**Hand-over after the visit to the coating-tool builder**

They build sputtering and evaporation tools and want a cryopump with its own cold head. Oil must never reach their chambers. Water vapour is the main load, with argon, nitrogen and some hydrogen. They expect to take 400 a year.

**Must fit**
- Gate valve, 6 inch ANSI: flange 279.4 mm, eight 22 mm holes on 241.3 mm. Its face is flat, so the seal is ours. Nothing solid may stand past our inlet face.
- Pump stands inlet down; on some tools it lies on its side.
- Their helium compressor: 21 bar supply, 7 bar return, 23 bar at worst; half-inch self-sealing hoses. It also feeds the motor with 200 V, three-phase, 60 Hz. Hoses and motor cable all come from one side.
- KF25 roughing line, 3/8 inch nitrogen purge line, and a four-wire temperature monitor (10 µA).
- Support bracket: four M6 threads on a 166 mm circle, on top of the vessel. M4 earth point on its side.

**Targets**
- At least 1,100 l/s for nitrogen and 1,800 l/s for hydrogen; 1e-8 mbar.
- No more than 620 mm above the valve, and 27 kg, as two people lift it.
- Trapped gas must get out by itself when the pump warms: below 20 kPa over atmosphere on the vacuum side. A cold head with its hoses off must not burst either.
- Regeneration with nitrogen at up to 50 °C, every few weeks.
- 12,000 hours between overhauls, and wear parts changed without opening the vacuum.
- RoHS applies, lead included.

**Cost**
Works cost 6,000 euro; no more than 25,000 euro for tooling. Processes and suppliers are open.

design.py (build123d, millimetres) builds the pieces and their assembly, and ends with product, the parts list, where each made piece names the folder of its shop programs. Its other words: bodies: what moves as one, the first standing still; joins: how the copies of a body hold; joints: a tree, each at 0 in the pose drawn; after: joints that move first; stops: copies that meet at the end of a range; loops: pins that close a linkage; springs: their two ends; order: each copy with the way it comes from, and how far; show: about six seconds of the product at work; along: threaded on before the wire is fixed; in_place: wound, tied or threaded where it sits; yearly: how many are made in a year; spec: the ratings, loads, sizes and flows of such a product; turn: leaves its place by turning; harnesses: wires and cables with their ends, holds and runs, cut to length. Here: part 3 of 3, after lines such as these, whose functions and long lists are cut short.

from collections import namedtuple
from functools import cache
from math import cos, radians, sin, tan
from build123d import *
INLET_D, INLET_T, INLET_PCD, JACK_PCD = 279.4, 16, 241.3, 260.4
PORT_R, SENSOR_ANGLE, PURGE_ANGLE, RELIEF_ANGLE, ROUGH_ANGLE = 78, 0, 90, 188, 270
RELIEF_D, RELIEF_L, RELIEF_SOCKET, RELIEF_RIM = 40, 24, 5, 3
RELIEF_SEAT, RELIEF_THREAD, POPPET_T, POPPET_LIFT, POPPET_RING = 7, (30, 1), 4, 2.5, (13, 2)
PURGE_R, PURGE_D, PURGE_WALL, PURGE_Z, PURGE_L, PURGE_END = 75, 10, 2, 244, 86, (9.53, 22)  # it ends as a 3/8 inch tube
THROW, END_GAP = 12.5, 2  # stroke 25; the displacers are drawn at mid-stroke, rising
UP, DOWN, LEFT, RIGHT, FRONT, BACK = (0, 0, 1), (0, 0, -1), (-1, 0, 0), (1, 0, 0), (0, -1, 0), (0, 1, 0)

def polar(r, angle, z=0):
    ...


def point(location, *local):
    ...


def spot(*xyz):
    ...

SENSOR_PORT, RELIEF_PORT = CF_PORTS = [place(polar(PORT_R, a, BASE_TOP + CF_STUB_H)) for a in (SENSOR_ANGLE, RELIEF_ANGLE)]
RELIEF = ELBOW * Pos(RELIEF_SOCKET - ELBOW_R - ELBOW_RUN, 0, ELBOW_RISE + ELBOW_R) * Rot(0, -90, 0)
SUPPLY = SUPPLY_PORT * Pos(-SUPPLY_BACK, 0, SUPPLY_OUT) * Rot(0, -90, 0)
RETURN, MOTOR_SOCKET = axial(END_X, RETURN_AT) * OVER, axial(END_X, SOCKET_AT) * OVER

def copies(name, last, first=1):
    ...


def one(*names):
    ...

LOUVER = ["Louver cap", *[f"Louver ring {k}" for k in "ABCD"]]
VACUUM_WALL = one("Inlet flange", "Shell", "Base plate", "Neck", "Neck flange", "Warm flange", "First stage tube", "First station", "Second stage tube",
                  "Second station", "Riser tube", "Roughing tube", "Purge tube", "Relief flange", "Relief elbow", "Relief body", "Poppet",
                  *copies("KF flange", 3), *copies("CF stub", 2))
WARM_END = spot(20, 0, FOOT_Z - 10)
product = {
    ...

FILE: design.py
    "spec": {
        "mates": [["Inlet flange-1", f"PCD {INLET_PCD}"], ["KF flange-3", "KF25 flange"], ["KF flange-1", "KF25 flange"], ["KF flange-2", "KF25 flange"],
                  ["CF stub-1", "CF16 flange"], ["CF stub-2", "CF16 flange"], ["Relief flange-1", "CF16 flange"],
                  ["Purge tube-1", f"weld end {PURGE_END[0]}", spot(*polar(PURGE_R, PURGE_ANGLE, PURGE_Z + PURGE_L)), UP],
                  *[[copy, "self-sealing helium coupling 1/2 inch"] for copy in copies("Helium coupling", 2)],
                  *[[copy, "round 4-pin plug"] for copy in one("Motor socket", "Feedthrough")]],
        "vacuum": VACUUM_WALL, "mbar": 1e-8, "bake_c": 60, "range_c": [-263, 60],
        "wetted": VACUUM_WALL + one("Shield", "Array cover", "Louver cross", *LOUVER, *[f"{name} {k}" for name in ("Cone", "Charcoal") for k in "ABCD"]),
        "meets": ["N2", "Ar", "H2", "water vapour"],
        "bar": 23, "rpm": 72, "volts": 200, "watts": 70, "grams": 23500, "size": [INLET_D, None, 562],
        "work": [{"drive": "motor", "by": "motor", "out": "stroke", "travel": 2 * THROW, "newtons": 270, "rated": 6000},
                 {"drive": "motor", "by": "motor", "out": "valve", "travel": 360, "newtons": 1100, "rated": 6000}],
        "loads": [{"in": copy, "bar": 26} for copy in one("First stage tube", "Second stage tube", "Motor can", "Housing")] + [{"joint": "motor", "newton_metres": 6}],
        "flows": [{"of": "helium", "bar": 23, "in": point(SUPPLY, 0, 0, 60), "out": WARM_END, "open": {"motor": 320}, "shut": {"motor": 140}, "bore": 3.5},
                  {"of": "helium", "bar": 23, "in": WARM_END, "out": point(RETURN, 0, 0, 60), "open": {"motor": 140}, "shut": {"motor": 320}, "bore": 3.5},
                  {"of": "nitrogen", "bar": 0.2, "in": point(RELIEF_PORT, 0, 0, -10), "out": point(RELIEF, 9.5, 0, RELIEF_L + 2), "open": {"relief": POPPET_LIFT}, "shut": {"relief": 0}, "bore": 8}],
    },
}
